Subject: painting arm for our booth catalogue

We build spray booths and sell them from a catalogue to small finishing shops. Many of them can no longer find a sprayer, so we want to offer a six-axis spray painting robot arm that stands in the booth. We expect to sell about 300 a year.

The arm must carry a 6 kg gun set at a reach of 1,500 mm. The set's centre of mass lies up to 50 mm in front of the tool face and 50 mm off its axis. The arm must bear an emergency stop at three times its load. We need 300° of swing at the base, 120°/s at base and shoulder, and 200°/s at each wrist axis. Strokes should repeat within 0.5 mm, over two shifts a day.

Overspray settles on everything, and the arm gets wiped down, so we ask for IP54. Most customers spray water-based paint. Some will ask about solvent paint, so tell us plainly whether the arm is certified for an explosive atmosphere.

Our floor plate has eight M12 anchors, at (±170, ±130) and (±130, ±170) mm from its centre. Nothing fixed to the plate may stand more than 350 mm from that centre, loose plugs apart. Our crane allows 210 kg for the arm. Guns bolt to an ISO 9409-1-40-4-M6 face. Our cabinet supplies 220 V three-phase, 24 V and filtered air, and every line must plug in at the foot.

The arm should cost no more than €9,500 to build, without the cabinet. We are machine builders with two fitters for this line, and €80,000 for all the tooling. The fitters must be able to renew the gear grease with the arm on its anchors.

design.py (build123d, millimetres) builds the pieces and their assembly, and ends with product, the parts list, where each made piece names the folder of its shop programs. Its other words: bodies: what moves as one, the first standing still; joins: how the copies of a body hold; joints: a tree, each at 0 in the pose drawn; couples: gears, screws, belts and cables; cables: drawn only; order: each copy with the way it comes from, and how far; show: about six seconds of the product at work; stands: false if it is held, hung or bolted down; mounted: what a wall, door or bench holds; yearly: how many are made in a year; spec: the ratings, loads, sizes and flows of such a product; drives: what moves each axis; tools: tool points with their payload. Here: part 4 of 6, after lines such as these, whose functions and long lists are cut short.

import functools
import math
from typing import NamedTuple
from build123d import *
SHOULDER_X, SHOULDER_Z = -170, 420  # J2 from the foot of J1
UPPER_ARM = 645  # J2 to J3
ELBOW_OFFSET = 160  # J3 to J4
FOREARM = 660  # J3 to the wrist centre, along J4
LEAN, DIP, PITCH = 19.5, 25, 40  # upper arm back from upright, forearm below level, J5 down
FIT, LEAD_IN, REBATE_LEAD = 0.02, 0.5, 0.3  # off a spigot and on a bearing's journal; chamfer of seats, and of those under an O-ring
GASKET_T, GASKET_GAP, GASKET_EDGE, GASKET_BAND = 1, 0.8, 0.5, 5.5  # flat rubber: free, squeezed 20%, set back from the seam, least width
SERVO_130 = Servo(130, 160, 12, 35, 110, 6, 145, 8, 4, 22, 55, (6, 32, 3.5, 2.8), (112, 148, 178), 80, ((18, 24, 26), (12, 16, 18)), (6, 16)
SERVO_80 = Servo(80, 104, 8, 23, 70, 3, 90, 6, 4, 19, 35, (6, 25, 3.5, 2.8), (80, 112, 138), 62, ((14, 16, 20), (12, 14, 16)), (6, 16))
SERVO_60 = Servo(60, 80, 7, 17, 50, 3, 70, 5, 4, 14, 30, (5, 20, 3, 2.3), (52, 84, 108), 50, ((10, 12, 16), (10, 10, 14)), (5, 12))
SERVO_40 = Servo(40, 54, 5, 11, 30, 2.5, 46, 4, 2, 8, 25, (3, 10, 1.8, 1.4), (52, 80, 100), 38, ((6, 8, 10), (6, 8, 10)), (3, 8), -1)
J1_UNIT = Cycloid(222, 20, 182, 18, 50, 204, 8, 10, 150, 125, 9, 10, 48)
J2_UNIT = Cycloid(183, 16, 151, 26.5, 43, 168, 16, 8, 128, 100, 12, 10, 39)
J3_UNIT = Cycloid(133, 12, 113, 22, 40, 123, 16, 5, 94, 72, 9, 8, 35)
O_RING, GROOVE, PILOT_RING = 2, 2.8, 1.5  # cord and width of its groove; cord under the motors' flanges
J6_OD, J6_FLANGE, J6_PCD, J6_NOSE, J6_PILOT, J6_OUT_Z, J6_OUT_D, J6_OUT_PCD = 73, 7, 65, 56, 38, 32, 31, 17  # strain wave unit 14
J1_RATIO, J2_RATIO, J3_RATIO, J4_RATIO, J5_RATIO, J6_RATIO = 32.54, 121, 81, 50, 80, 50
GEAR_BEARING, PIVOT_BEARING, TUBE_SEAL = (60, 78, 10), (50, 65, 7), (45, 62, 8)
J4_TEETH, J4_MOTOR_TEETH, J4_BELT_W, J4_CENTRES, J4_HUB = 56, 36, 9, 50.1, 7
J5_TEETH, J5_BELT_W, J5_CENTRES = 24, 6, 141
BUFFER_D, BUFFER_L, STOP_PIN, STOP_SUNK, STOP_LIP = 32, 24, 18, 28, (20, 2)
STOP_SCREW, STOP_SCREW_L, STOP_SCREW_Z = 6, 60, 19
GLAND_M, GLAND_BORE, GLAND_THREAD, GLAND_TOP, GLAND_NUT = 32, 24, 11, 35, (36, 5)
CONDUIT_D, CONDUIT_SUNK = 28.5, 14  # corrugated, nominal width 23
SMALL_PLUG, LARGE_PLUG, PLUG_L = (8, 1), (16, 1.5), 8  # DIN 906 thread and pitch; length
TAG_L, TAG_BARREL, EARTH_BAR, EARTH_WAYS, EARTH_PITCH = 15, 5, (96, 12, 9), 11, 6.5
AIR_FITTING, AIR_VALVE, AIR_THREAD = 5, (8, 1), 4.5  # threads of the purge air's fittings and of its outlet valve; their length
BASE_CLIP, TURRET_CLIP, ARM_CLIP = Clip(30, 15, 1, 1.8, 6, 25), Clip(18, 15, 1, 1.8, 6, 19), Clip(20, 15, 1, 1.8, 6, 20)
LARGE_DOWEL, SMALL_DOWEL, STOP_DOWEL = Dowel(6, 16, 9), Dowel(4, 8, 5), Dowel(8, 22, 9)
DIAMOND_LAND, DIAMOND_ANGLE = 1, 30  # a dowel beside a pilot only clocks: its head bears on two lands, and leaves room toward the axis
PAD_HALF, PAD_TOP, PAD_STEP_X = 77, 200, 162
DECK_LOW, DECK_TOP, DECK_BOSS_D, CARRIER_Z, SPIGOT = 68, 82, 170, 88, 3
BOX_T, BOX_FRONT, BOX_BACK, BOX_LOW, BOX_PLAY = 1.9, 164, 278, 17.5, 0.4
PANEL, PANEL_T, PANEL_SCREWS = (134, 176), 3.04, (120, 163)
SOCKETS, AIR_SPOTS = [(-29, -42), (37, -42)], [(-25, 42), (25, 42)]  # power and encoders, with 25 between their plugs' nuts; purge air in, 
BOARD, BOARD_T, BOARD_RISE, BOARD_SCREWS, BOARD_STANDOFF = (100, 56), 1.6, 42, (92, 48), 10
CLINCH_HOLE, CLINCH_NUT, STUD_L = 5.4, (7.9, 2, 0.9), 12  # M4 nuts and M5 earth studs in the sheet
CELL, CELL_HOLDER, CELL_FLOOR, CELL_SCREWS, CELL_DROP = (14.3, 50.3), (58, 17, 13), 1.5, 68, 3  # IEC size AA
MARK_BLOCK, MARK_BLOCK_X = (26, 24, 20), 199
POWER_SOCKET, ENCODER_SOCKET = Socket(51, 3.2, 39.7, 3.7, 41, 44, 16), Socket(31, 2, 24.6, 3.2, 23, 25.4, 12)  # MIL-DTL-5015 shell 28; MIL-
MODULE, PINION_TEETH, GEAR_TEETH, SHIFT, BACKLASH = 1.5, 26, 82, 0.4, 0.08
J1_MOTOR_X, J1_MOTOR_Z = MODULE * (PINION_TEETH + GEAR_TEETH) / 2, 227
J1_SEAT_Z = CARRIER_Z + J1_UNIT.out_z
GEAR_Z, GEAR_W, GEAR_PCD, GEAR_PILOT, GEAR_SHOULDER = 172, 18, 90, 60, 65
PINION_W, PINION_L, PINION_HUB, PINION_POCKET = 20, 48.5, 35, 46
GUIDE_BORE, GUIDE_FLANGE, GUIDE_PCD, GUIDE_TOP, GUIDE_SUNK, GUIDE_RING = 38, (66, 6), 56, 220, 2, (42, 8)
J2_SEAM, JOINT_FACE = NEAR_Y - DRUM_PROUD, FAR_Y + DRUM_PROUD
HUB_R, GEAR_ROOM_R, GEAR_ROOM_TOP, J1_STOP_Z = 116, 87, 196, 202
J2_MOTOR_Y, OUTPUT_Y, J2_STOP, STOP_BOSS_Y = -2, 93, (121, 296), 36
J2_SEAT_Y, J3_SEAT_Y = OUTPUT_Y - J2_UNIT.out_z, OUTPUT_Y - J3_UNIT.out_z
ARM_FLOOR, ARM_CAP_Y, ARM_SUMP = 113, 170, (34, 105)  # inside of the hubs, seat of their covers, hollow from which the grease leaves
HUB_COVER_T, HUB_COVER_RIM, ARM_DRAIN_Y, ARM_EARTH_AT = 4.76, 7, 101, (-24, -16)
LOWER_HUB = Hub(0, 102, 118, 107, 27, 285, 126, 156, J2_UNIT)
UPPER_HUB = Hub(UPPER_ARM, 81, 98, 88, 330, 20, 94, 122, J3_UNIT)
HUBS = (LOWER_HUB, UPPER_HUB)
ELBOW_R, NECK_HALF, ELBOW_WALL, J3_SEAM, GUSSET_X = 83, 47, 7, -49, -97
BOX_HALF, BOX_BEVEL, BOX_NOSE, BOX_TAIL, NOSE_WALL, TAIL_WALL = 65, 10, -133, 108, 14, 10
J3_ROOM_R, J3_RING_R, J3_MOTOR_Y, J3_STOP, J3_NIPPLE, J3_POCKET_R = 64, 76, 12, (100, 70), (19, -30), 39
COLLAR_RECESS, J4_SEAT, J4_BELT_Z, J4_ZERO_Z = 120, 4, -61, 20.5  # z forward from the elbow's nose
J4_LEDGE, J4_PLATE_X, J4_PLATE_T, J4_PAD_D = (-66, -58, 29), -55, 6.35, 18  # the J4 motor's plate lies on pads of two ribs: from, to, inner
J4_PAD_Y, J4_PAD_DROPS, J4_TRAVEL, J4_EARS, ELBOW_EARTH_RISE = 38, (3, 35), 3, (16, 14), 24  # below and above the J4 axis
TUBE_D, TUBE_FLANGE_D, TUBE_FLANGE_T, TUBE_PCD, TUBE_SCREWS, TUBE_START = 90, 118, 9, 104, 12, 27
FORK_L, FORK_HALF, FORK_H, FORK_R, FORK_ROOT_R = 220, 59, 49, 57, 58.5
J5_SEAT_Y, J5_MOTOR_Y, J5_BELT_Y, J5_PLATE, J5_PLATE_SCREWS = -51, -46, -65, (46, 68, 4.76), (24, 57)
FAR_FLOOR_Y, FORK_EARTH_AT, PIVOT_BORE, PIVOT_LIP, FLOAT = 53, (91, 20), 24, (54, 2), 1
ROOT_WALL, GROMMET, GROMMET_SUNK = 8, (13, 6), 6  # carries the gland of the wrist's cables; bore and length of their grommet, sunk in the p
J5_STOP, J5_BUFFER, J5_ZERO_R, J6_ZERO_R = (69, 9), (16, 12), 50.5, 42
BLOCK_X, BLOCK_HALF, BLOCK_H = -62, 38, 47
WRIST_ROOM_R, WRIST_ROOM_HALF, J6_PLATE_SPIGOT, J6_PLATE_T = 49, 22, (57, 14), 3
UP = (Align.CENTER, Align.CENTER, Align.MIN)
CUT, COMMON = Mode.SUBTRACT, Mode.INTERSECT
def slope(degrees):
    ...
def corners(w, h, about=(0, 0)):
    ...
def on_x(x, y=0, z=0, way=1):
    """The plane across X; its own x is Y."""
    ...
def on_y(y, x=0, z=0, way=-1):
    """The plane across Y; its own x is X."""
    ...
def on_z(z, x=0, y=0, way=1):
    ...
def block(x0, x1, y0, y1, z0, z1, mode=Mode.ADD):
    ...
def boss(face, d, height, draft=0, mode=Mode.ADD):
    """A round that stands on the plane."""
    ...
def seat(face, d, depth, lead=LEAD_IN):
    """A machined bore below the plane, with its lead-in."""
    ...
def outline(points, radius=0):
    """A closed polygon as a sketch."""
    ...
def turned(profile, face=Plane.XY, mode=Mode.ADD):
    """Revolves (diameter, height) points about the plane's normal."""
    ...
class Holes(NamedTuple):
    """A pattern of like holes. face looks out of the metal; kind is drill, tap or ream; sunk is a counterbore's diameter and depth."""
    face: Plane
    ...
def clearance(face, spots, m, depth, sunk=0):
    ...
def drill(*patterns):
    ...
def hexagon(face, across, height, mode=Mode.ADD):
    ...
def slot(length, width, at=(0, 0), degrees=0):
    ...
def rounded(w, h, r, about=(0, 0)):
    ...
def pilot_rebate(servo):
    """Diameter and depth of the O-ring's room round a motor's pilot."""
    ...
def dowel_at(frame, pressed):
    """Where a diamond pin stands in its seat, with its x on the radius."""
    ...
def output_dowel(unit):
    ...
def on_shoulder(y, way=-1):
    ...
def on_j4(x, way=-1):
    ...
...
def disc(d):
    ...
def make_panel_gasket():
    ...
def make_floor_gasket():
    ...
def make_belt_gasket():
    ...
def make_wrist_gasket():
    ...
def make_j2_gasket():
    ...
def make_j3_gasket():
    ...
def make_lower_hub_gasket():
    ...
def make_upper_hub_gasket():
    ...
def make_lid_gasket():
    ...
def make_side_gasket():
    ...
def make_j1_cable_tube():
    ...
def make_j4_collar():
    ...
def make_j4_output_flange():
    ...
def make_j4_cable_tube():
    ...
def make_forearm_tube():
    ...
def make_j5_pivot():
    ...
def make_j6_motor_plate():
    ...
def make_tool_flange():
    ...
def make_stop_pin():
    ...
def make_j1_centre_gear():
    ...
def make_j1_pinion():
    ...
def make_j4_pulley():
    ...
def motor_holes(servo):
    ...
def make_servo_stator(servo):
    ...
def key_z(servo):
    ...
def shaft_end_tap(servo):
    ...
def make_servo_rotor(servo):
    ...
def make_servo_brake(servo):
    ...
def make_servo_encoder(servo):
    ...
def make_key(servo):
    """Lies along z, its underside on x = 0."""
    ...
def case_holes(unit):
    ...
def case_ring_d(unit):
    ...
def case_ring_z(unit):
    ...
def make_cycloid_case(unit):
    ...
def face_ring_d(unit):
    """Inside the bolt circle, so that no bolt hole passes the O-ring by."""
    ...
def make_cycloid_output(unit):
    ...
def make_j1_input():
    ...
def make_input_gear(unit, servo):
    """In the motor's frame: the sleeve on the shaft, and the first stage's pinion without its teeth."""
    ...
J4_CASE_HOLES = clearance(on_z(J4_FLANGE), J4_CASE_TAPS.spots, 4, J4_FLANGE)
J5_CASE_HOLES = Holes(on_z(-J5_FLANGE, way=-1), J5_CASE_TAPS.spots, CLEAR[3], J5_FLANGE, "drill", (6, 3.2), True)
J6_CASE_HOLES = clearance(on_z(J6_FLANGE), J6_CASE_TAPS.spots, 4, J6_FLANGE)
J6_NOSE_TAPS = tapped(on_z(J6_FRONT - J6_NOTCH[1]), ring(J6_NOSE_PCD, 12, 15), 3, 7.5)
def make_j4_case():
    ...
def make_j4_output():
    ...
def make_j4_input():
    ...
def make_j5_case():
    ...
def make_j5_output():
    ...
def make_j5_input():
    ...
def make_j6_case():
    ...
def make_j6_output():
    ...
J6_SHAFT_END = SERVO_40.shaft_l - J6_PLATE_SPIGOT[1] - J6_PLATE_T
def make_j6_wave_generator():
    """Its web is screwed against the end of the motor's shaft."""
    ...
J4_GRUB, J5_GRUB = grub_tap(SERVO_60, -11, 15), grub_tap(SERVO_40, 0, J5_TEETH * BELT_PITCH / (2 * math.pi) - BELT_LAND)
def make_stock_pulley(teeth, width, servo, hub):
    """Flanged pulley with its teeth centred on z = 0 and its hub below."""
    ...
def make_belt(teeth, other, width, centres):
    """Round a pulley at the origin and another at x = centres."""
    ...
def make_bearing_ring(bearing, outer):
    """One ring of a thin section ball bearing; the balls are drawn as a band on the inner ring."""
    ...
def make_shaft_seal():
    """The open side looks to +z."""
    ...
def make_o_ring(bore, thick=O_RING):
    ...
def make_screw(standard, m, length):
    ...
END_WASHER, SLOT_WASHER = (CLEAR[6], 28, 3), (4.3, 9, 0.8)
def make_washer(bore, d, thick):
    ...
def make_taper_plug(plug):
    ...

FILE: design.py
@functools.cache
def make_clinch_nut():
    d, high, shank = CLINCH_NUT
    with BuildPart() as nut:
        turned([(4, -shank), (CLINCH_HOLE, -shank), (CLINCH_HOLE, 0), (d, 0), (d, high), (4, high)])
    return nut.part


@functools.cache
def make_earth_stud():
    with BuildPart() as stud:
        turned([(0, 0), (5, 0), (5, STUD_L - 0.6), (3.8, STUD_L), (0, STUD_L)])
    return stud.part


@functools.cache
def make_lock_nut():
    with BuildPart() as nut:
        hexagon(Plane.XY, 8, 4.7)
        turned([(0, 4.7), (7.5, 4.7), (6.4, 6.2), (0, 6.2)])
        Hole(2.5)
    return nut.part


@functools.cache
def make_dowel(dowel):
    with BuildPart() as pin:
        boss(Plane.XY, dowel.d, dowel.length)
        chamfer(pin.edges().filter_by(GeomType.CIRCLE), dowel.d / 10)
    return pin.part


@functools.cache
def make_diamond_pin(dowel):
    """Its shank is p6, pressed into an H7 hole; its head is relieved toward +x and -x."""
    r, land = (dowel.d - FIT) / 2, DIAMOND_LAND / 2
    side = [(land, -r), (land + r * slope(DIAMOND_ANGLE), 0), (land, r)]
    with BuildPart() as pin:
        add(make_dowel(dowel._replace(d=dowel.d + FIT)))
        with BuildSketch(on_z(dowel.sunk)):
            Circle(dowel.d)
            add(outline(side + [(-u, v) for u, v in side[::-1]]) & disc(2 * r), mode=CUT)
        extrude(amount=dowel.length - dowel.sunk, mode=CUT)
    return pin.part


@functools.cache
def make_sleeve(bore, d, length):
    with BuildPart() as sleeve:
        turned([(bore, 0), (d, 0), (d, length), (bore, length)])
    return sleeve.part


def make_gland():
    with BuildPart() as gland:
        boss(on_z(-GLAND_THREAD), GLAND_M, GLAND_THREAD)
        hexagon(Plane.XY, GLAND_NUT[0], 8)
        turned([(0, 8), (31, 8), (31, 14), (35, 14), (35, GLAND_TOP - 7), (GLAND_BORE + 5, GLAND_TOP), (0, GLAND_TOP)])
        hexagon(on_z(14), GLAND_NUT[0], 12)
        Hole(GLAND_BORE / 2)
    return gland.part


@functools.cache
def make_conduit_fitting():
    with BuildPart() as fitting:
        boss(on_z(-GLAND_THREAD), GLAND_M, GLAND_THREAD)
        hexagon(Plane.XY, GLAND_NUT[0], 10)
        turned([(0, 10), (33, 10), (33, 14), (36, 14), (36, GLAND_TOP - 2), (33, GLAND_TOP), (0, GLAND_TOP)])
        Hole(GLAND_BORE / 2)
        seat(on_z(GLAND_TOP), CONDUIT_D + 0.3, CONDUIT_SUNK)
    return fitting.part


@functools.cache
def make_fitting_nut():
    with BuildPart() as nut:
        hexagon(Plane.XY, *GLAND_NUT)
        Hole(GLAND_M / 2)
    return nut.part

@functools.cache
def make_air_fitting():
    """For a tube of 6."""
    with BuildPart() as fitting:
        turned([(2.5, -AIR_THREAD), (AIR_FITTING, -AIR_THREAD), (AIR_FITTING, 0), (11.8, 0), (11.8, 16.5), (7.9, 16.5), (7.9, 17.5), (10, 17.5), (10, 19), (6.2, 19), (6.2, 2), (2.5, 2)])
        hexagon(Plane.XY, 12, 2)
        Hole(1.25)
    return fitting.part


def make_air_valve():
    """Drawn shut."""
    with BuildPart() as valve:
        turned([(5, -AIR_THREAD), (AIR_VALVE[0], -AIR_THREAD), (AIR_VALVE[0], 0), (11, 0), (11, 12), (9, 13), (0, 13), (0, 0), (5, 0)])
        hexagon(Plane.XY, 12, 5)
    return valve.part


@functools.cache
def make_grease_nipple():
    with BuildPart() as nipple:
        turned([(0, -5.5), (4.8, -5.5), (6, -4.9), (6, 3), (4.9, 4.4), (4.9, 5.8), (6.5, 6.8), (6.5, 7.9), (3.2, 10.5), (0, 10.5)])
        hexagon(Plane.XY, 7, 3)
    return nipple.part


@functools.cache
def make_standoff():
    with BuildPart() as standoff:
        turned([(3, 0), (STANDOFF_HOLES.d, 0), (STANDOFF_HOLES.d, BOARD_STANDOFF), (3, BOARD_STANDOFF)])
    return standoff.part


def make_p_clip(size):
    """The screw is at the origin; the loop lies toward -y, round a bundle along x."""
    half = size.width / 2
    centre = on_x(-half, -size.reach, size.height)
    with BuildPart() as clip:
        block(-half, half, -size.reach, half, 0, 2 * size.band)
        boss(centre, 2 * size.height - 0.2, size.width)
        boss(centre, size.d, size.width, mode=CUT)
        drill(clearance(on_z(2 * size.band), [(0, 0)], size.screw, 2 * size.band))
    return clip.part


@functools.cache
def make_earth_tag():
    """The barrel lies toward -y."""
    with BuildPart() as tag:
        boss(Plane.XY, 10, 1)
        block(-2, 2, -TAG_L + 6, 0, 0, 1)
        boss(on_y(-TAG_L, 0, TAG_BARREL / 2 + 0.1, 1), TAG_BARREL, 8)
        Hole(2.65)
    return tag.part


def earth_way(k):
    return (k - (EARTH_WAYS - 1) / 2) * EARTH_PITCH


def make_earth_bar():
    with BuildPart() as bar:
        Box(*EARTH_BAR, align=UP)
        for k in range(EARTH_WAYS):
            boss(on_y(EARTH_BAR[1] / 2, earth_way(k), EARTH_BAR[2] / 2), 4.5, EARTH_BAR[1], mode=CUT)
            boss(on_z(EARTH_BAR[2], earth_way(k)), 5, 2.5)
        drill(EARTH_BAR_HOLES)
    return bar.part


def make_socket(size):
    bore = 0.86 * size.shell
    with BuildPart() as socket:
        extrude(rounded(size.square, size.square, size.square / 10), size.flange)
        turned([(0, -size.back), (size.hole - 1, -size.back), (size.hole - 1, 0), (size.shell, 0), (size.shell, size.back + 1), (bore, size.back + 1), (bore, 6), (0, 6)])
        block(-1.5, 1.5, bore / 2 - 2, bore / 2 + 0.5, 6, size.back + 1)  # key
        drill(socket_holes(size))
    return socket.part


def make_socket_gasket(size):
    return gasket(rounded(size.square, size.square, size.square / 10), disc(size.hole), socket_holes(size))


def make_cell_holder():
    with BuildPart() as holder:
        Box(*CELL_HOLDER, align=UP)
        extrude(slot(CELL_SCREWS + 10, 10), 2)
        boss(on_x(-CELL[1] / 2, 0, CELL_FLOOR + CELL[0] / 2), CELL[0], CELL[1], mode=CUT)
        block(-CELL[1] / 2, CELL[1] / 2, 0.5 - CELL[0] / 2, CELL[0] / 2 - 0.5, CELL_FLOOR + CELL[0] / 2, CELL_HOLDER[2], CUT)
        drill(clearance(on_z(2), [(u, 0) for u, _ in CELL_TAPS.spots], 3, 2))
    return holder.part


def make_cell():
    with BuildPart() as cell:
        turned([(0, 0), (CELL[0], 0), (CELL[0], CELL[1] - 1.2), (5.1, CELL[1] - 1.2), (5.1, CELL[1]), (0, CELL[1])])
    return cell.part


# ---------------------------------------------------------------- where the links and units stand
HERE = Location()
SHOULDER = Pos(SHOULDER_X, 0, SHOULDER_Z)
ARM = SHOULDER * Rot(0, LEAN, 0)
ELBOW = ARM * Pos(0, 0, UPPER_ARM) * Rot(0, -LEAN - DIP, 0)
FORK = ELBOW * Pos(-FOREARM, 0, ELBOW_OFFSET)
WRIST = FORK * Rot(0, -PITCH, 0)
J4, J6 = ELBOW * on_j4(BOX_NOSE).location, WRIST * on_x(BLOCK_X, way=-1).location
ON_GASKET, TURNED_OVER = Pos(0, 0, GASKET_GAP), Rot(0, 180, 0)
PANEL_GASKET_AT = on_x(BOX_BACK, 0, BOX_MIDDLE).location
PANEL_AT = PANEL_GASKET_AT * ON_GASKET
BOARD_AT = PANEL_AT * on_z(PANEL_T - BOARD_STANDOFF, 0, BOARD_RISE, -1).location
HOLDER_AT = PANEL_AT * on_z(0, 0, -CELL_DROP, -1).location
SOCKET_GASKETS_AT = [PANEL_AT * Pos(*spot, PANEL_T) for spot in SOCKETS]
SOCKETS_AT = [frame * ON_GASKET for frame in SOCKET_GASKETS_AT]
CLINCH_NUTS_AT = [hole * TURNED_OVER for holes in BOX_NUT_HOLES for hole in holes.places(-BOX_T)]
STUDS_AT = [BOX_STUD_HOLE.places()[0] * TURNED_OVER, PANEL_AT * PANEL_STUD_HOLE.places()[0] * TURNED_OVER]
TAGS_AT = [ARM * ARM_EARTH_TAP.places()[0] * Rot(0, 0, 90), ELBOW * ELBOW_EARTH_TAP.places()[0] * Rot(0, 0, 180), FORK * FORK_EARTH_TAP.places()[0] * Rot(0, 0, 90),
           WRIST * WRIST_EARTH_TAP.places()[0] * Rot(0, 0, 90), STUDS_AT[0] * Pos(0, 0, BOX_T) * Rot(0, 0, 90), STUDS_AT[1] * Pos(0, 0, PANEL_T)]  # upper arm, elbow, fork, wrist, box, panel
EARTH_BAR_AT, AIR_FITTINGS_AT = EARTH_TAPS.face.location, [PANEL_AT * hole for hole in AIR_TAPS.places()]
MARK_AT, GUIDE_AT = Pos(MARK_BLOCK_X, 0, PAD_TOP + BOX_T), Pos(0, 0, DECK_LOW + GUIDE_SUNK)
BASE_CLIP_AT, TURRET_CLIP_AT, ARM_CLIP_AT = CLIP_TAP.places()[0] * Rot(0, 0, -90), TURRET_CLIP_TAP.places()[0] * Rot(0, 0, 180), ARM * ARM_CLIP_TAP.places()[0] * Rot(0, 0, -90)
GEAR_TURN = Rot(0, 0, 180 / GEAR_TEETH)
GEAR_AT, GEAR_BEARING_AT = Pos(0, 0, GEAR_Z) * GEAR_TURN, Pos(0, 0, GEAR_ROOM_TOP)
SEAL_AT = on_z(GEAR_ROOM_TOP + GEAR_BEARING[2] + FLOAT + TUBE_SEAL[2] + 1, way=-1).location
J1_AT = on_z(J1_SEAT_Z, way=-1).location
J2_AT, J2_OUTPUT_AT = [frame * on_y(J2_SEAT_Y, way=1).location for frame in (SHOULDER, ARM)]
J3_AT, J3_OUTPUT_AT = [frame * on_y(J3_SEAT_Y, way=1).location for frame in (ELBOW, ARM * Pos(0, 0, UPPER_ARM))]
J4_AT, J6_AT = J4 * Pos(0, 0, J4_SEAT), J6 * Pos(0, 0, J6_PLATE_T)
J5_AT, J5_OUTPUT_AT = [frame * on_y(J5_SEAT_Y, way=1).location for frame in (FORK, WRIST)]
J4_PLATE_AT = J4 * Pos(0, 0, BOX_NOSE - J4_PLATE_X - J4_PLATE_T)
J1_MOTOR = on_z(J1_MOTOR_Z, J1_MOTOR_X, way=-1).location * Rot(0, 0, 180)
J2_MOTOR, J3_MOTOR = SHOULDER * on_y(J2_MOTOR_Y, way=1).location, ELBOW * on_y(J3_MOTOR_Y, way=1).location
J4_MOTOR = J4_PLATE_AT * Pos(0, J4_CENTRES, 0) * Rot(0, 0, -90)
J5_MOTOR = FORK * on_y(J5_MOTOR_Y, J5_CENTRES).location
J6_MOTOR = J6 * Pos(0, 0, -J6_PLATE_SPIGOT[1]) * Rot(0, 0, -90)
PINION_AT = J1_MOTOR * Pos(0, 0, SERVO_130.pilot_h + 1)
J4_BELT_AT, J5_BELT_AT = J4 * Pos(0, 0, J4_BELT_Z) * Rot(0, 0, 90), FORK * on_y(J5_BELT_Y).location
J4_DRIVER_AT = J4 * Pos(0, J4_CENTRES, J4_BELT_Z) * Rot(0, 0, -90)
J5_DRIVER_AT, J5_DRIVEN_AT = J5_BELT_AT * Pos(J5_CENTRES, 0, 0), J5_AT * Pos(0, 0, J5_BELT_Y - J5_SEAT_Y)
J2_GASKET_AT, J3_GASKET_AT, LID_GASKET_AT = on_shoulder(J2_SEAM).location, ELBOW * on_y(J3_SEAM).location, ELBOW * on_j4(BOX_TAIL, 1).location
HUB_GASKETS_AT = [ARM * on_y(ARM_CAP_Y, 0, hub.z, 1).location for hub in HUBS]
SIDE_GASKETS_AT = [FORK * on_y(way * FORK_HALF, way=way).location for way in (-1, 1)]
J2_COVER_AT, J3_COVER_AT = [frame * Pos(0, -GASKET_GAP, 0) for frame in (SHOULDER, ELBOW)]
HUB_COVERS_AT, SIDES_AT = [[frame * ON_GASKET for frame in frames] for frames in (HUB_GASKETS_AT, SIDE_GASKETS_AT)]
LID_AT, TUBE_AT = LID_GASKET_AT * ON_GASKET, J4 * Pos(0, 0, TUBE_START)
FLOOR_GASKET_AT, BELT_GASKET_AT, TAIL_GASKET_AT = FLOOR_TAPS.face.location, ELBOW * BELT_COVER_TAPS.face.location, WRIST * TAIL_TAPS.face.location
FLOOR_AT, BELT_COVER_AT, TAIL_COVER_AT = [frame * ON_GASKET for frame in (FLOOR_GASKET_AT, BELT_GASKET_AT, TAIL_GASKET_AT)]
AIR_VALVE_AT = TAIL_COVER_AT * AIR_VALVE_TAP.places()[0]
PIVOT_AT, PIVOT_BEARING_AT = WRIST * on_y(PIVOT_Y, way=1).location, FORK * on_y(FAR_FLOOR_Y - PIVOT_BEARING[2], way=1).location
GROMMET_AT = PIVOT_AT * Pos(0, 0, PIVOT_L - GROMMET_SUNK - GROMMET[1])
FLANGE_AT = J6_AT * Pos(0, 0, J6_OUT_Z)
STOPS_AT = [J1_STOP_FACE.location, J2_STOP_FACE.location, ELBOW * J3_STOP_FACE.location]
J5_STOPS_AT = [FORK * hole * TURNED_OVER for hole in J5_STOP_HOLES.places()]
LARGE_DOWELS_AT = [dowel_at(frame, output_dowel(unit)) for frame, unit in ((J1_AT, J1_UNIT), (J2_OUTPUT_AT, J2_UNIT), (J3_OUTPUT_AT, J3_UNIT))]
SMALL_DOWELS_AT = [dowel_at(frame, holes) for frame, holes in
                   ((ELBOW, NOSE_DOWEL), (J4, OUT_FLANGE_BACK_DOWEL), (J4, OUT_FLANGE_DOWEL), (FORK, FORK_DOWEL), (J5_OUTPUT_AT, J5_OUTPUT_DOWEL), (J6_AT, J6_OUTPUT_DOWEL))]
HUB_PLUGS_AT, HUB_DRAINS_AT = [ARM * hub_holes(hub)[1].places()[0] for hub in HUBS], [ARM * hub_drain(hub)[0].face.location for hub in HUBS]
WASHERS_AT = [*[J4_PLATE_AT * Pos(*at) * TURNED_OVER for at in from_far(J4_PLATE_TAPS.spots)], *[J5_MOTOR * Pos(*at, J5_PLATE[2]) for at in corners(*J5_PLATE_SCREWS)]]
NIPPLES_AT = [*J1_NIPPLE_TAP.places(), *J2_NIPPLE_TAP.places(), ELBOW * J3_NIPPLE_TAP.places()[0]]
GLANDS_AT, SWIVELS_AT = [*TURRET_GLAND_TAP.places(), ELBOW * ELBOW_GLAND_TAP.places()[0]], [frame * Pos(0, 0, HUB_COVER_T) for frame in HUB_COVERS_AT]
FORK_GLAND_AT = FORK * FORK_GLAND_TAP.face.location


def key_at(motor, servo, z=None):
    return motor * Pos(servo.shaft / 2 - servo.key[2], 0, key_z(servo) if z is None else z)


def case_o_ring(frame, unit):
    return frame * Pos(0, 0, case_ring_z(unit)) * make_o_ring(case_ring_d(unit))


def face_o_ring(frame, unit):
    return frame * Pos(0, 0, unit.out_z - 0.3 * O_RING) * make_o_ring(face_ring_d(unit) - O_RING)


def motor_o_ring(motor, servo):
    return motor * Pos(0, 0, pilot_rebate(servo)[1] / 2) * make_o_ring(servo.pilot, PILOT_RING)


class Screws(NamedTuple):
    name: str
    body: str
    size: tuple  # standard, thread, length
    places: list

    @property
    def shape(self):
        return make_screw(*self.size)

    @property
    def copies(self):
        return copies(self.name, len(self.places))


ALL_SCREWS = []


def copies(name, count):
    return [f"{name}-{k + 1}" for k in range(count)]


def screws(name, body, m, length, *seats, standard="ISO4762"):
    """A set of like screws; each seat is a frame with the holes on which the heads bear."""
    ALL_SCREWS.append(Screws(name, body, (standard, m, length), [frame * head for frame, holes in seats for head in holes.heads()]))
    return ALL_SCREWS[-1]


def lifted(z, spots=((0, 0),)):
    """A bearing face for screws that pass through a washer, clip, tag or slot."""
    return Holes(on_z(z), list(spots), 0, 0)


# Cap screws are class 12.9, on seats left bare. Every screw and plug goes in with medium thread locker, which also seals a thread that runs through.
BUTTON, GRUB = "ISO7380", "ISO4026"
CARRIER_BOLTS = screws("J1 carrier bolt", "base", 10, 35, (HERE, CARRIER_HOLES))
GUIDE_SCREWS = screws("Cable tube screw", "base", 5, 14, (GUIDE_AT, GUIDE_HOLES))
BASE_CLIP_SCREW = screws("Base clip screw", "base", BASE_CLIP.screw, 12, (BASE_CLIP_AT, lifted(2 * BASE_CLIP.band)))
EARTH_BAR_SCREWS = screws("Earth bar screw", "base", 5, 20, (EARTH_BAR_AT, EARTH_BAR_HOLES))
FLOOR_SCREWS = screws("Floor cover screw", "base", 5, 14, (FLOOR_AT, FLOOR_HOLES), standard=BUTTON)
EARTH_SCREW = screws("Outside earth screw", "base", 5, 8, (HERE, RIB_TAP), standard=BUTTON)
BOX_SCREWS = screws("Box screw", "base", 5, 10, *[(HERE, holes) for holes in (*BOX_SIDE_HOLES, BOX_LIP_HOLES)], standard=BUTTON)
MARK_SCREWS = screws("Mark block screw", "base", 4, 20, (MARK_AT, MARK_HOLES))
PANEL_FIXINGS = screws("Panel screw", "base", 4, 8, (PANEL_AT, PANEL_HOLES), standard=BUTTON)
SOCKET_FIXINGS = screws("Socket screw", "base", 3, 8, *zip(SOCKETS_AT, map(socket_holes, (POWER_SOCKET, ENCODER_SOCKET))), standard=BUTTON)
BOARD_FIXINGS = screws("Board screw", "base", 3, 8, (BOARD_AT, BOARD_HOLES))
HOLDER_SCREWS = screws("Cell holder screw", "base", 3, 5, (HOLDER_AT, lifted(2, [(u, 0) for u, _ in CELL_TAPS.spots])))
J1_CASE_BOLTS = screws("J1 case bolt", "turret", 10, 35, (J1_AT, case_holes(J1_UNIT)))
GEAR_SCREWS = screws("Centre gear screw", "j1 input", 5, 20, (GEAR_AT, GEAR_HOLES))
PINION_SCREW = screws("Pinion screw", "j1 rotor", 6, 16, (PINION_AT, lifted(PINION_L + END_WASHER[2])))
J1_MOTOR_SCREWS = screws("J1 motor screw", "turret", 8, 25, (J1_MOTOR, motor_holes(SERVO_130)))
HOOD_SCREWS = screws("Hood screw", "turret", 6, 20, (HERE, HOOD_HOLES))
HOSE_SCREW = screws("Hose clip screw", "turret", 5, 8, (HERE, HOSE_TAP), standard=BUTTON)
TURRET_CLIP_SCREW = screws("Turret clip screw", "turret", TURRET_CLIP.screw, 12, (TURRET_CLIP_AT, lifted(2 * TURRET_CLIP.band)))
STOP_SCREWS = [screws(f"J{k + 1} stop screw", body, STOP_SCREW, STOP_SCREW_L, (STOPS_AT[k], lifted(STOP_SCREW_Z))) for k, body in enumerate(("turret", "turret", "elbow"))]
J2_CASE_BOLTS = screws("J2 case bolt", "turret", 8, 30, (J2_AT, case_holes(J2_UNIT)))
J2_GEAR_SCREW = screws("J2 input screw", "j2 rotor", 6, 30, (J2_MOTOR, lifted(SERVO_130.shaft_l + 20)))
J2_MOTOR_SCREWS = screws("J2 motor screw", "turret", 8, 25, (J2_MOTOR, motor_holes(SERVO_130)))
J2_COVER_SCREWS = screws("J2 cover screw", "turret", 6, 25, (J2_COVER_AT, J2_COVER_HOLES))
J2_OUTPUT_BOLTS = screws("J2 output bolt", "upper arm", 10, 35, (ARM, hub_holes(LOWER_HUB)[0]))
J3_OUTPUT_BOLTS = screws("J3 output bolt", "upper arm", 8, 30, (ARM, hub_holes(UPPER_HUB)[0]))
ARM_CLIP_SCREW = screws("Arm clip screw", "upper arm", ARM_CLIP.screw, 12, (ARM_CLIP_AT, lifted(2 * ARM_CLIP.band)))
TAG_SCREWS = [screws(f"{name} earth screw", body, 5, 10, (frame, lifted(1))) for frame, name, body in zip(TAGS_AT, ("Arm", "Elbow", "Fork", "Wrist"), ("upper arm", "elbow", "forearm", "wrist"))]
HUB_COVER_SCREWS = screws("Hub cover screw", "upper arm", 5, 12, *[(frame, hub_cover_holes(hub)) for frame, hub in zip(HUB_COVERS_AT, HUBS)], standard=BUTTON)
J3_CASE_BOLTS = screws("J3 case bolt", "elbow", 5, 25, (J3_AT, case_holes(J3_UNIT)))
J3_GEAR_SCREW = screws("J3 input screw", "j3 rotor", 6, 30, (J3_MOTOR, lifted(SERVO_80.shaft_l + 20)))
J3_MOTOR_SCREWS = screws("J3 motor screw", "elbow", 6, 18, (J3_MOTOR, motor_holes(SERVO_80)))
J3_COVER_SCREWS = screws("J3 cover screw", "elbow", 6, 60, (J3_COVER_AT, J3_COVER_HOLES))
LID_FIXINGS = screws("Lid screw", "elbow", 4, 12, (LID_AT, LID_HOLES), standard=BUTTON)
BELT_COVER_FIXINGS = screws("Belt cover screw", "elbow", 4, 12, (BELT_COVER_AT, BELT_COVER_HOLES), standard=BUTTON)
TENSION_L = 25
TENSION_SCREWS = screws("Tension screw", "elbow", 5, TENSION_L, (ELBOW, lifted(ELBOW_OFFSET + J4_EARS[1] + TENSION_L, TOP_TAPS.spots)), standard=GRUB)
J4_CASE_SCREWS = screws("J4 case screw", "elbow", 4, 25, (J4_AT, J4_CASE_HOLES))
J4_PULLEY_SCREWS = screws("J4 pulley screw", "j4 input", 3, 12, (J4, J4_PULLEY_HOLES))
J4_MOTOR_SCREWS = screws("J4 motor screw", "elbow", 5, 12, (J4_MOTOR, motor_holes(SERVO_60)))
J4_PLATE_SCREWS = screws("J4 plate screw", "elbow", 4, 16, *[(frame, lifted(SLOT_WASHER[2])) for frame in WASHERS_AT[:4]])
J4_SET_SCREW = screws("J4 set screw", "j4 rotor", 4, 6, (J4_DRIVER_AT, J4_GRUB), standard=GRUB)
J4_OUTPUT_SCREWS = screws("J4 output screw", "forearm", 4, 12, (J4, OUT_FLANGE_HOLES))
TUBE_REAR_SCREWS = screws("Tube rear screw", "forearm", 5, 20, (TUBE_AT, TUBE_HOLES[0]))
TUBE_FRONT_SCREWS = screws("Tube front screw", "forearm", 5, 20, (TUBE_AT, TUBE_HOLES[1]))
J5_CASE_SCREWS = screws("J5 case screw", "forearm", 3, 12, (J5_AT, J5_CASE_HOLES))
J5_MOTOR_SCREWS = screws("J5 motor screw", "forearm", 4, 10, (J5_MOTOR, motor_holes(SERVO_40)))
J5_PLATE_FIXINGS = screws("J5 plate screw", "forearm", 4, 12, *[(frame, lifted(SLOT_WASHER[2])) for frame in WASHERS_AT[4:]])
J5_GRUB_SEAT = Holes(on_x(SERVO_40.shaft / 2 - SERVO_40.key[2] + SERVO_40.key[0] + 4), [(0, 0)], 0, 0)
J5_DRIVER_SCREW = screws("J5 motor set screw", "j5 rotor", 3, 4, (J5_DRIVER_AT, J5_GRUB_SEAT), standard=GRUB)
J5_DRIVEN_SCREW = screws("J5 input set screw", "j5 input", 3, 4, (J5_DRIVEN_AT, J5_GRUB_SEAT), standard=GRUB)
SIDE_FIXINGS = screws("Side cover screw", "forearm", 4, 12, *[(frame, SIDE_HOLES) for frame in SIDES_AT], standard=BUTTON)
J5_OUTPUT_SCREWS = screws("J5 output screw", "wrist", 5, 12, (WRIST, J5_OUTPUT_HOLES))
PIVOT_SCREWS = screws("Pivot screw", "wrist", 4, 20, (PIVOT_AT, PIVOT_HOLES))
J6_MOTOR_SCREWS = screws("J6 motor screw", "wrist", 4, 12, (J6_MOTOR, motor_holes(SERVO_40)))
WAVE_SCREW = screws("Wave generator screw", "j6 rotor", 3, 8, (J6_AT, lifted(J6_SHAFT_END + 2)), standard=BUTTON)
J6_CASE_SCREWS = screws("J6 case screw", "wrist", 4, 20, (J6_AT, J6_CASE_HOLES))
J6_NOSE_SCREWS = screws("J6 nose screw", "wrist", 3, 6, (J6_AT, J6_NOSE_TAPS))
TAIL_FIXINGS = screws("Wrist cover screw", "wrist", 3, 12, (TAIL_COVER_AT, TAIL_HOLES))
FLANGE_SCREWS = screws("Flange screw", "flange", 4, 10, (FLANGE_AT, FLANGE_HOLES))


if __name__ == "__main__":
    assembly = Compound(children=[
        HERE * make_base(),  # Base-1
        HERE * make_connector_box(),  # Connector box-1
        PANEL_AT * make_connector_panel(),  # Connector panel-1
        MARK_AT * make_mark_block(),  # Mark block-1
        BOARD_AT * make_encoder_board(),  # Encoder board-1
        *[place * Rot(180, 0, 0) * make_standoff() for place in [PANEL_AT * hole for hole in STANDOFF_HOLES.places()]],  # Standoff
        HOLDER_AT * make_cell_holder(),  # Cell holder-1
        HOLDER_AT * Pos(-CELL[1] / 2, 0, CELL_FLOOR + CELL[0] / 2) * Rot(0, 90, 0) * make_cell(),  # Encoder cell-1
        SOCKETS_AT[0] * make_socket(POWER_SOCKET),  # Power socket-1
        SOCKETS_AT[1] * make_socket(ENCODER_SOCKET),  # Encoder socket-1
        SOCKET_GASKETS_AT[0] * make_socket_gasket(POWER_SOCKET),  # Power socket gasket-1
        SOCKET_GASKETS_AT[1] * make_socket_gasket(ENCODER_SOCKET),  # Encoder socket gasket-1
        *[place * make_air_fitting() for place in AIR_FITTINGS_AT],  # Purge fitting
        FLOOR_GASKET_AT * make_floor_gasket(),  # Floor gasket-1
        FLOOR_AT * make_floor_cover(),  # Floor cover-1
        EARTH_BAR_AT * make_earth_bar(),  # Earth bar-1
        PANEL_GASKET_AT * make_panel_gasket(),  # Panel gasket-1
        *[place * make_clinch_nut() for place in CLINCH_NUTS_AT],  # Clinch nut
        *[place * make_earth_stud() for place in STUDS_AT],  # Earth stud
        *[place * make_earth_tag() for place in TAGS_AT],  # Earth tag
        *[place * Pos(0, 0, 1) * make_lock_nut() for place in TAGS_AT[-2:]],  # Earth nut
        DRAIN_TAP.face.location * make_taper_plug(LARGE_PLUG),  # J1 grease plug-1
        *[place * make_taper_plug(SMALL_PLUG) for place in FIXTURE_TAPS.places()],  # Deck plug
        BASE_CLIP_AT * make_p_clip(BASE_CLIP),  # Base clip-1
        GUIDE_AT * make_j1_cable_tube(),  # J1 cable tube-1
        GUIDE_AT * Pos(0, 0, GUIDE_RING[1]) * make_o_ring(GUIDE_RING[0]),  # Cable tube O-ring-1
        J1_AT * make_cycloid_output(J1_UNIT),  # J1 reducer carrier-1
        J1_AT * make_cycloid_case(J1_UNIT),  # J1 reducer case-1
        GEAR_TURN * J1_AT * make_j1_input(),  # J1 reducer input-1
        case_o_ring(J1_AT, J1_UNIT),  # J1 case O-ring-1
        face_o_ring(J1_AT, J1_UNIT),  # J1 face O-ring-1
        GEAR_AT * make_j1_centre_gear(),  # J1 centre gear-1
        GEAR_BEARING_AT * make_bearing_ring(GEAR_BEARING, False),  # Gear bearing inner ring-1
        GEAR_BEARING_AT * make_bearing_ring(GEAR_BEARING, True),  # Gear bearing outer ring-1
        SEAL_AT * make_shaft_seal(),  # J1 shaft seal-1
        HERE * make_turret(),  # Turret-1
        HERE * make_hood(),  # Hood-1
        HERE * make_hood_front_strip(),  # Hood front strip-1
        HERE * make_hood_rear_strip(),  # Hood rear strip-1
        TURRET_CLIP_AT * make_p_clip(TURRET_CLIP),  # Turret clip-1
        motor_o_ring(J1_MOTOR, SERVO_130),  # J1 motor O-ring-1
        J1_MOTOR * make_servo_stator(SERVO_130),  # Servo 1500 W stator-1
        J1_MOTOR * make_servo_rotor(SERVO_130),  # Servo 1500 W rotor-1
        J1_MOTOR * make_servo_brake(SERVO_130),  # Servo 1500 W brake-1

        J1_MOTOR * make_servo_encoder(SERVO_130),  # Servo 1500 W encoder-1
        key_at(J1_MOTOR, SERVO_130) * make_key(SERVO_130),  # Key 6x32-1
        PINION_AT * make_j1_pinion(),  # J1 pinion-1
        PINION_AT * Pos(0, 0, PINION_L) * make_washer(*END_WASHER),  # End washer-1
        J2_AT * make_cycloid_case(J2_UNIT),  # J2 reducer case-1
        J2_OUTPUT_AT * make_cycloid_output(J2_UNIT),  # J2 reducer output-1
        J2_MOTOR * make_input_gear(J2_UNIT, SERVO_130),  # J2 reducer input gear-1
        case_o_ring(J2_AT, J2_UNIT),  # J2 case O-ring-1
        face_o_ring(J2_OUTPUT_AT, J2_UNIT),  # J2 face O-ring-1
        J2_MOTOR * make_servo_stator(SERVO_130),  # Servo 1500 W stator-2
        J2_MOTOR * make_servo_rotor(SERVO_130),  # Servo 1500 W rotor-2
        J2_MOTOR * make_servo_brake(SERVO_130),  # Servo 1500 W brake-2
        J2_MOTOR * make_servo_encoder(SERVO_130),  # Servo 1500 W encoder-2
        key_at(J2_MOTOR, SERVO_130) * make_key(SERVO_130),  # Key 6x32-2
        motor_o_ring(J2_MOTOR, SERVO_130),  # J2 motor O-ring-1
        J2_GASKET_AT * make_j2_gasket(),  # J2 gasket-1
        J2_COVER_AT * make_j2_cover(),  # J2 cover-1
        ARM * make_upper_arm(),  # Upper arm-1
        *[place * make_taper_plug(SMALL_PLUG) for place in HUB_PLUGS_AT],  # Hub plug
        *[place * make_taper_plug(SMALL_PLUG) for place in HUB_DRAINS_AT],  # Hub grease plug
        ARM_CLIP_AT * make_p_clip(ARM_CLIP),  # Arm clip-1
        HUB_GASKETS_AT[0] * make_lower_hub_gasket(),  # Lower hub gasket-1
        HUB_GASKETS_AT[1] * make_upper_hub_gasket(),  # Upper hub gasket-1
        HUB_COVERS_AT[0] * make_lower_hub_cover(),  # Lower hub cover-1
        HUB_COVERS_AT[1] * make_upper_hub_cover(),  # Upper hub cover-1
        ELBOW * make_elbow(),  # Elbow-1
        J3_AT * make_cycloid_case(J3_UNIT),  # J3 reducer case-1
        J3_OUTPUT_AT * make_cycloid_output(J3_UNIT),  # J3 reducer output-1
        J3_MOTOR * make_input_gear(J3_UNIT, SERVO_80),  # J3 reducer input gear-1
        case_o_ring(J3_AT, J3_UNIT),  # J3 case O-ring-1
        face_o_ring(J3_OUTPUT_AT, J3_UNIT),  # J3 face O-ring-1
        J3_MOTOR * make_servo_stator(SERVO_80),  # Servo 750 W stator-1
        J3_MOTOR * make_servo_rotor(SERVO_80),  # Servo 750 W rotor-1
        J3_MOTOR * make_servo_brake(SERVO_80),  # Servo 750 W brake-1
        J3_MOTOR * make_servo_encoder(SERVO_80),  # Servo 750 W encoder-1
        key_at(J3_MOTOR, SERVO_80) * make_key(SERVO_80),  # Key 6x25-1
        motor_o_ring(J3_MOTOR, SERVO_80),  # J3 motor O-ring-1
        J3_GASKET_AT * make_j3_gasket(),  # J3 gasket-1
        J3_COVER_AT * make_j3_cover(),  # J3 cover-1
        LID_GASKET_AT * make_lid_gasket(),  # Lid gasket-1
        BELT_GASKET_AT * make_belt_gasket(),  # Belt gasket-1
        BELT_COVER_AT * make_belt_cover(),  # Belt cover-1
        LID_AT * make_elbow_lid(),  # Elbow lid-1
        J4 * make_j4_collar(),  # J4 collar-1
        J4_AT * make_j4_case(),  # J4 reducer case-1
        J4_AT * make_j4_output(),  # J4 reducer output-1
        J4_AT * make_j4_input(),  # J4 reducer input-1
        J4 * make_j4_pulley(),  # J4 pulley-1
        J4_PLATE_AT * make_j4_motor_plate(),  # J4 motor plate-1
        J4_MOTOR * make_servo_stator(SERVO_60),  # Servo 200 W stator-1
        J4_MOTOR * make_servo_rotor(SERVO_60),  # Servo 200 W rotor-1
        J4_MOTOR * make_servo_brake(SERVO_60),  # Servo 200 W brake-1
        J4_MOTOR * make_servo_encoder(SERVO_60),  # Servo 200 W encoder-1
        key_at(J4_MOTOR, SERVO_60) * make_key(SERVO_60),  # Key 5x20-1
        J4_DRIVER_AT * make_stock_pulley(J4_MOTOR_TEETH, J4_BELT_W, SERVO_60, J4_HUB),  # J4 motor pulley-1
        J4_BELT_AT * make_belt(J4_TEETH, J4_MOTOR_TEETH, J4_BELT_W, J4_CENTRES),  # J4 belt-1
        J4 * make_j4_output_flange(),  # J4 output flange-1
        J4 * make_j4_cable_tube(),  # J4 cable tube-1
        TUBE_AT * make_forearm_tube(),  # Forearm tube-1
        FORK * make_fork(),  # Fork-1
        *[place * make_side_gasket() for place in SIDE_GASKETS_AT],  # Side gasket
        *[place * make_side_cover() for place in SIDES_AT],  # Side cover
        J5_AT * make_j5_case(),  # J5 reducer case-1
        J5_OUTPUT_AT * make_j5_output(),  # J5 reducer output-1
        J5_AT * make_j5_input(),  # J5 reducer input-1
        J5_MOTOR * make_j5_motor_plate(),  # J5 motor plate-1
        J5_MOTOR * make_servo_stator(SERVO_40),  # Servo 100 W stator-1
        J5_MOTOR * make_servo_rotor(SERVO_40),  # Servo 100 W rotor-1
        J5_MOTOR * make_servo_brake(SERVO_40),  # Servo 100 W brake-1
        J5_MOTOR * make_servo_encoder(SERVO_40),  # Servo 100 W encoder-1
        *[place * make_key(SERVO_40) for place in (key_at(J5_MOTOR, SERVO_40), key_at(J5_DRIVEN_AT, SERVO_40, 0), key_at(J6_MOTOR, SERVO_40))],  # Key 3x10
        *[place * make_stock_pulley(J5_TEETH, J5_BELT_W, SERVO_40, 0) for place in (J5_DRIVER_AT, J5_DRIVEN_AT)],  # J5 pulley
        J5_BELT_AT * make_belt(J5_TEETH, J5_TEETH, J5_BELT_W, J5_CENTRES),  # J5 belt-1
        FORK_GLAND_AT * make_gland(),  # Cable gland-1
        *[place * make_dowel(STOP_DOWEL) for place in J5_STOPS_AT],  # J5 stop pin
        *[place * Pos(0, 0, STOP_DOWEL.sunk) * make_sleeve(STOP_DOWEL.d - 0.2, *J5_BUFFER) for place in J5_STOPS_AT],  # J5 buffer
        PIVOT_BEARING_AT * make_bearing_ring(PIVOT_BEARING, False),  # Pivot bearing inner ring-1
        PIVOT_BEARING_AT * make_bearing_ring(PIVOT_BEARING, True),  # Pivot bearing outer ring-1
        PIVOT_AT * make_j5_pivot(),  # J5 pivot-1
        WRIST * make_wrist_body(),  # Wrist body-1
        GROMMET_AT * make_sleeve(GROMMET[0], PIVOT_BORE + 0.4, GROMMET[1]),  # Pivot grommet-1
        TAIL_GASKET_AT * make_wrist_gasket(),  # Wrist gasket-1
        TAIL_COVER_AT * make_wrist_cover(),  # Wrist cover-1
        AIR_VALVE_AT * make_air_valve(),  # Purge valve-1
        J6 * make_j6_motor_plate(),  # J6 motor plate-1
        J6_MOTOR * make_servo_stator(SERVO_40),  # Servo 100 W stator-2
        J6_MOTOR * make_servo_rotor(SERVO_40),  # Servo 100 W rotor-2
        J6_MOTOR * make_servo_brake(SERVO_40),  # Servo 100 W brake-2
        J6_MOTOR * make_servo_encoder(SERVO_40),  # Servo 100 W encoder-2
        J6_AT * make_j6_case(),  # J6 reducer case-1
        J6_AT * make_j6_output(),  # J6 reducer output-1
        J6_AT * Rot(0, 0, -90) * make_j6_wave_generator(),  # J6 wave generator-1
        FLANGE_AT * make_tool_flange(),  # Tool flange-1
        *[place * make_washer(*SLOT_WASHER) for place in WASHERS_AT],  # Slot washer
        *[place * make_diamond_pin(LARGE_DOWEL) for place in LARGE_DOWELS_AT],  # Large dowel
        *[place * make_diamond_pin(SMALL_DOWEL) for place in SMALL_DOWELS_AT],  # Small dowel
        *[place * make_stop_pin() for place in STOPS_AT],  # Stop pin
        *[place * make_sleeve(STOP_PIN, BUFFER_D, BUFFER_L) for place in STOPS_AT],  # Stop buffer
        *[place * make_grease_nipple() for place in NIPPLES_AT],  # Grease nipple
        *[place * make_conduit_fitting() for place in GLANDS_AT],  # Conduit gland
        *[place * make_conduit_fitting() for place in SWIVELS_AT],  # Conduit swivel
        *[place * TURNED_OVER * make_fitting_nut() for place in HUB_COVERS_AT],  # Swivel nut
        *[place * CARRIER_BOLTS.shape for place in CARRIER_BOLTS.places],  # J1 carrier bolt
        *[place * GUIDE_SCREWS.shape for place in GUIDE_SCREWS.places],  # Cable tube screw
        *[place * BASE_CLIP_SCREW.shape for place in BASE_CLIP_SCREW.places],  # Base clip screw
        *[place * EARTH_BAR_SCREWS.shape for place in EARTH_BAR_SCREWS.places],  # Earth bar screw
        *[place * FLOOR_SCREWS.shape for place in FLOOR_SCREWS.places],  # Floor cover screw
        *[place * EARTH_SCREW.shape for place in EARTH_SCREW.places],  # Outside earth screw
        *[place * BOX_SCREWS.shape for place in BOX_SCREWS.places],  # Box screw
        *[place * MARK_SCREWS.shape for place in MARK_SCREWS.places],  # Mark block screw
        *[place * PANEL_FIXINGS.shape for place in PANEL_FIXINGS.places],  # Panel screw
        *[place * SOCKET_FIXINGS.shape for place in SOCKET_FIXINGS.places],  # Socket screw
        *[place * BOARD_FIXINGS.shape for place in BOARD_FIXINGS.places],  # Board screw
        *[place * HOLDER_SCREWS.shape for place in HOLDER_SCREWS.places],  # Cell holder screw
        *[place * J1_CASE_BOLTS.shape for place in J1_CASE_BOLTS.places],  # J1 case bolt
        *[place * GEAR_SCREWS.shape for place in GEAR_SCREWS.places],  # Centre gear screw
        *[place * PINION_SCREW.shape for place in PINION_SCREW.places],  # Pinion screw
        *[place * J1_MOTOR_SCREWS.shape for place in J1_MOTOR_SCREWS.places],  # J1 motor screw
        *[place * HOOD_SCREWS.shape for place in HOOD_SCREWS.places],  # Hood screw
        *[place * HOSE_SCREW.shape for place in HOSE_SCREW.places],  # Hose clip screw
        *[place * TURRET_CLIP_SCREW.shape for place in TURRET_CLIP_SCREW.places],  # Turret clip screw
        *[place * STOP_SCREWS[0].shape for place in STOP_SCREWS[0].places],  # J1 stop screw
        *[place * STOP_SCREWS[1].shape for place in STOP_SCREWS[1].places],  # J2 stop screw
        *[place * STOP_SCREWS[2].shape for place in STOP_SCREWS[2].places],  # J3 stop screw
        *[place * J2_CASE_BOLTS.shape for place in J2_CASE_BOLTS.places],  # J2 case bolt
        *[place * J2_GEAR_SCREW.shape for place in J2_GEAR_SCREW.places],  # J2 input screw
        *[place * J2_MOTOR_SCREWS.shape for place in J2_MOTOR_SCREWS.places],  # J2 motor screw
        *[place * J2_COVER_SCREWS.shape for place in J2_COVER_SCREWS.places],  # J2 cover screw
        *[place * J2_OUTPUT_BOLTS.shape for place in J2_OUTPUT_BOLTS.places],  # J2 output bolt
        *[place * J3_OUTPUT_BOLTS.shape for place in J3_OUTPUT_BOLTS.places],  # J3 output bolt
        *[place * ARM_CLIP_SCREW.shape for place in ARM_CLIP_SCREW.places],  # Arm clip screw
        *[place * TAG_SCREWS[0].shape for place in TAG_SCREWS[0].places],  # Arm earth screw
        *[place * TAG_SCREWS[1].shape for place in TAG_SCREWS[1].places],  # Elbow earth screw
        *[place * TAG_SCREWS[2].shape for place in TAG_SCREWS[2].places],  # Fork earth screw
        *[place * TAG_SCREWS[3].shape for place in TAG_SCREWS[3].places],  # Wrist earth screw
        *[place * HUB_COVER_SCREWS.shape for place in HUB_COVER_SCREWS.places],  # Hub cover screw
        *[place * J3_CASE_BOLTS.shape for place in J3_CASE_BOLTS.places],  # J3 case bolt
        *[place * J3_GEAR_SCREW.shape for place in J3_GEAR_SCREW.places],  # J3 input screw
        *[place * J3_MOTOR_SCREWS.shape for place in J3_MOTOR_SCREWS.places],  # J3 motor screw
        *[place * J3_COVER_SCREWS.shape for place in J3_COVER_SCREWS.places],  # J3 cover screw
        *[place * LID_FIXINGS.shape for place in LID_FIXINGS.places],  # Lid screw
        *[place * BELT_COVER_FIXINGS.shape for place in BELT_COVER_FIXINGS.places],  # Belt cover screw
        *[place * TENSION_SCREWS.shape for place in TENSION_SCREWS.places],  # Tension screw
        *[place * J4_CASE_SCREWS.shape for place in J4_CASE_SCREWS.places],  # J4 case screw
        *[place * J4_PULLEY_SCREWS.shape for place in J4_PULLEY_SCREWS.places],  # J4 pulley screw
        *[place * J4_MOTOR_SCREWS.shape for place in J4_MOTOR_SCREWS.places],  # J4 motor screw
        *[place * J4_PLATE_SCREWS.shape for place in J4_PLATE_SCREWS.places],  # J4 plate screw
        *[place * J4_SET_SCREW.shape for place in J4_SET_SCREW.places],  # J4 set screw
        *[place * J4_OUTPUT_SCREWS.shape for place in J4_OUTPUT_SCREWS.places],  # J4 output screw
        *[place * TUBE_REAR_SCREWS.shape for place in TUBE_REAR_SCREWS.places],  # Tube rear screw
        *[place * TUBE_FRONT_SCREWS.shape for place in TUBE_FRONT_SCREWS.places],  # Tube front screw
        *[place * J5_CASE_SCREWS.shape for place in J5_CASE_SCREWS.places],  # J5 case screw
        *[place * J5_MOTOR_SCREWS.shape for place in J5_MOTOR_SCREWS.places],  # J5 motor screw
        *[place * J5_PLATE_FIXINGS.shape for place in J5_PLATE_FIXINGS.places],  # J5 plate screw
        *[place * J5_DRIVER_SCREW.shape for place in J5_DRIVER_SCREW.places],  # J5 motor set screw
        *[place * J5_DRIVEN_SCREW.shape for place in J5_DRIVEN_SCREW.places],  # J5 input set screw
        *[place * SIDE_FIXINGS.shape for place in SIDE_FIXINGS.places],  # Side cover screw
        *[place * J5_OUTPUT_SCREWS.shape for place in J5_OUTPUT_SCREWS.places],  # J5 output screw
        *[place * PIVOT_SCREWS.shape for place in PIVOT_SCREWS.places],  # Pivot screw
        *[place * J6_MOTOR_SCREWS.shape for place in J6_MOTOR_SCREWS.places],  # J6 motor screw
        *[place * WAVE_SCREW.shape for place in WAVE_SCREW.places],  # Wave generator screw
        *[place * J6_CASE_SCREWS.shape for place in J6_CASE_SCREWS.places],  # J6 case screw
        *[place * J6_NOSE_SCREWS.shape for place in J6_NOSE_SCREWS.places],  # J6 nose screw
        *[place * TAIL_FIXINGS.shape for place in TAIL_FIXINGS.places],  # Wrist cover screw
        *[place * FLANGE_SCREWS.shape for place in FLANGE_SCREWS.places],  # Flange screw
    ])


# ---------------------------------------------------------------- the product
RED = "#d8221c paint"
IRON, CAST_ALLOY = "cast iron", "aluminium A356"  # the foundry delivers them stress-relieved and T6
BAR_ALLOY, STEEL, GEAR_STEEL, RUBBER = "aluminium 6061-T6", "mild steel S235", "case-hardening steel 16MnCr5", "rubber NBR"
MOTOR_PARTS = ("stator", "rotor", "brake", "encoder")


def xyz(vector):
    return [round(v, 4) + 0 for v in vector]


def spot(frame, x=0, y=0, z=0):
    return xyz((frame * Pos(x, y, z)).position)


def aim(frame, x=0, y=0, z=1):
    return xyz((frame * Pos(x, y, z)).position - frame.position)


def made(name, material, finish):
    return {name: {"folder": name.lower().replace(" ", "_"), "material": material, "finish": finish}}


def bought(name, sold_as, material, finish, grams, *taps, male=None, **more):
    threads = [t for holes in taps for t in holes.threads()]
    if male:
        d, pitch, length = male
        threads.append({"male": True, "d": d, "pitch": pitch, "from": [0, 0, 0], "to": [0, 0, -length]})
    return {name: {"bought": sold_as, "material": material, "finish": finish, "grams": grams, **({"threads": threads} if threads else {}), **more}}


def o_ring(name, bore, cord=O_RING):
    return {f"{name} O-ring": {"bought": f"ORING {bore:g}x{cord:g}", "material": RUBBER, "finish": "black rubber"}}


def taper_plug(name, plug, grams):
    return bought(name, "taper screw plug DIN906 M{}x{:g}, steel".format(*plug), "steel", "blackened steel", grams, male=(*plug, PLUG_L))


def servo_pieces(servo, watts, torque, rpm, top_rpm, brake, grams):
    sold_as = (f"AC servo motor, frame {servo.frame}, 220 V {watts} W, {torque} N m at {rpm} rpm, three times that at peak, {top_rpm} rpm at most, "
               f"with shaft seal, 24 V spring brake of {brake} N m and 17-bit absolute encoder")
    taps = {"rotor": [shaft_end_tap(servo)]}
    return {name: entry for part, mass in zip(MOTOR_PARTS, grams)
            for name, entry in bought(f"Servo {watts} W {part}", sold_as, "steel", "steel" if part == "rotor" else "black paint", mass, *taps.get(part, [])).items()}


def motor(watts, k, parts=MOTOR_PARTS):
    return [f"Servo {watts} W {part}-{k}" for part in parts]


def motor_case(watts, k):
    return motor(watts, k, ("stator", "brake", "encoder"))


def first(*names):
    return [f"{name}-1" for name in names]


J1_REDUCER = f"hollow cycloidal reducer, size 50C, {J1_RATIO} to 1, 490 N m, with main bearings and output seal"
J2_REDUCER = f"cycloidal reducer, size 60N, {J2_RATIO} to 1, 600 N m, with main bearings, output seal and input gear"
J3_REDUCER = f"cycloidal reducer, size 25N, {J3_RATIO} to 1, 245 N m, with main bearings, output seal and input gear"
J4_REDUCER = f"sealed strain wave reducer with hollow input shaft and crossed roller bearing, size 25, {J4_RATIO} to 1, 39 N m, 258 N m of tilt"
J5_REDUCER = f"strain wave reducer, flat unit 20 with input shaft, {J5_RATIO} to 1, 21 N m"
J6_REDUCER = f"strain wave reducer, unit 14, {J6_RATIO} to 1, 5.4 N m"
GEAR_BEARING_NAME, PIVOT_BEARING_NAME = "deep groove ball bearing 61812, 60 x 78 x 10", "deep groove ball bearing 61810-2RS, 50 x 65 x 7"

PIECES = {
    **made("Base", IRON, RED), **made("Turret", IRON, RED), **made("Upper arm", IRON, RED),
    **made("Hood", CAST_ALLOY, RED), **made("J2 cover", CAST_ALLOY, RED), **made("J3 cover", CAST_ALLOY, RED),
    **made("Elbow", CAST_ALLOY, RED), **made("Elbow lid", CAST_ALLOY, RED),
    **made("Fork", CAST_ALLOY, RED), **made("Side cover", CAST_ALLOY, RED), **made("Wrist body", CAST_ALLOY, RED),
    **made("Connector box", "steel DC01", RED), **made("Connector panel", STEEL, RED), **made("Mark block", BAR_ALLOY, RED),
    **made("Lower hub cover", BAR_ALLOY, RED), **made("Upper hub cover", BAR_ALLOY, RED),
    **made("Floor cover", STEEL, RED), **made("Belt cover", STEEL, RED), **made("Wrist cover", BAR_ALLOY, RED), **made("Stop pin", "alloy steel 42CrMo4", "blackened steel"),
    **made("J4 motor plate", BAR_ALLOY, "aluminium"), **made("J5 motor plate", BAR_ALLOY, "aluminium"),
    **made("J1 cable tube", "steel C45", "steel"), **made("J1 centre gear", GEAR_STEEL, "steel"), **made("J1 pinion", GEAR_STEEL, "steel"),
    **made("J4 collar", BAR_ALLOY, RED), **made("J4 output flange", BAR_ALLOY, RED), **made("J4 cable tube", "acetal (POM)", "white plastic"),
    **made("J4 pulley", BAR_ALLOY, "aluminium"), **made("Forearm tube", BAR_ALLOY, RED), **made("J5 pivot", BAR_ALLOY, "aluminium"),
    **made("J6 motor plate", BAR_ALLOY, RED), **made("Tool flange", "steel C45", "blackened steel"), **made("Encoder board", "FR4", "green plastic"),
    **{name: entry for cover in ("Panel", "J2", "Lower hub", "Upper hub", "J3", "Lid", "Side", "Floor", "Belt", "Wrist") for name, entry in made(f"{cover} gasket", RUBBER, "black rubber").items()},
    **servo_pieces(SERVO_130, 1500, 6, 2500, 3000, 10, (5200, 1700, 1200, 400)), **servo_pieces(SERVO_80, 750, 2.4, 3000, 5000, 3.2, (1750, 600, 500, 150)),
    **servo_pieces(SERVO_60, 200, 0.64, 3000, 5000, 1.3, (750, 250, 350, 100)), **servo_pieces(SERVO_40, 100, 0.32, 3000, 5000, 0.32, (350, 100, 170, 60)),
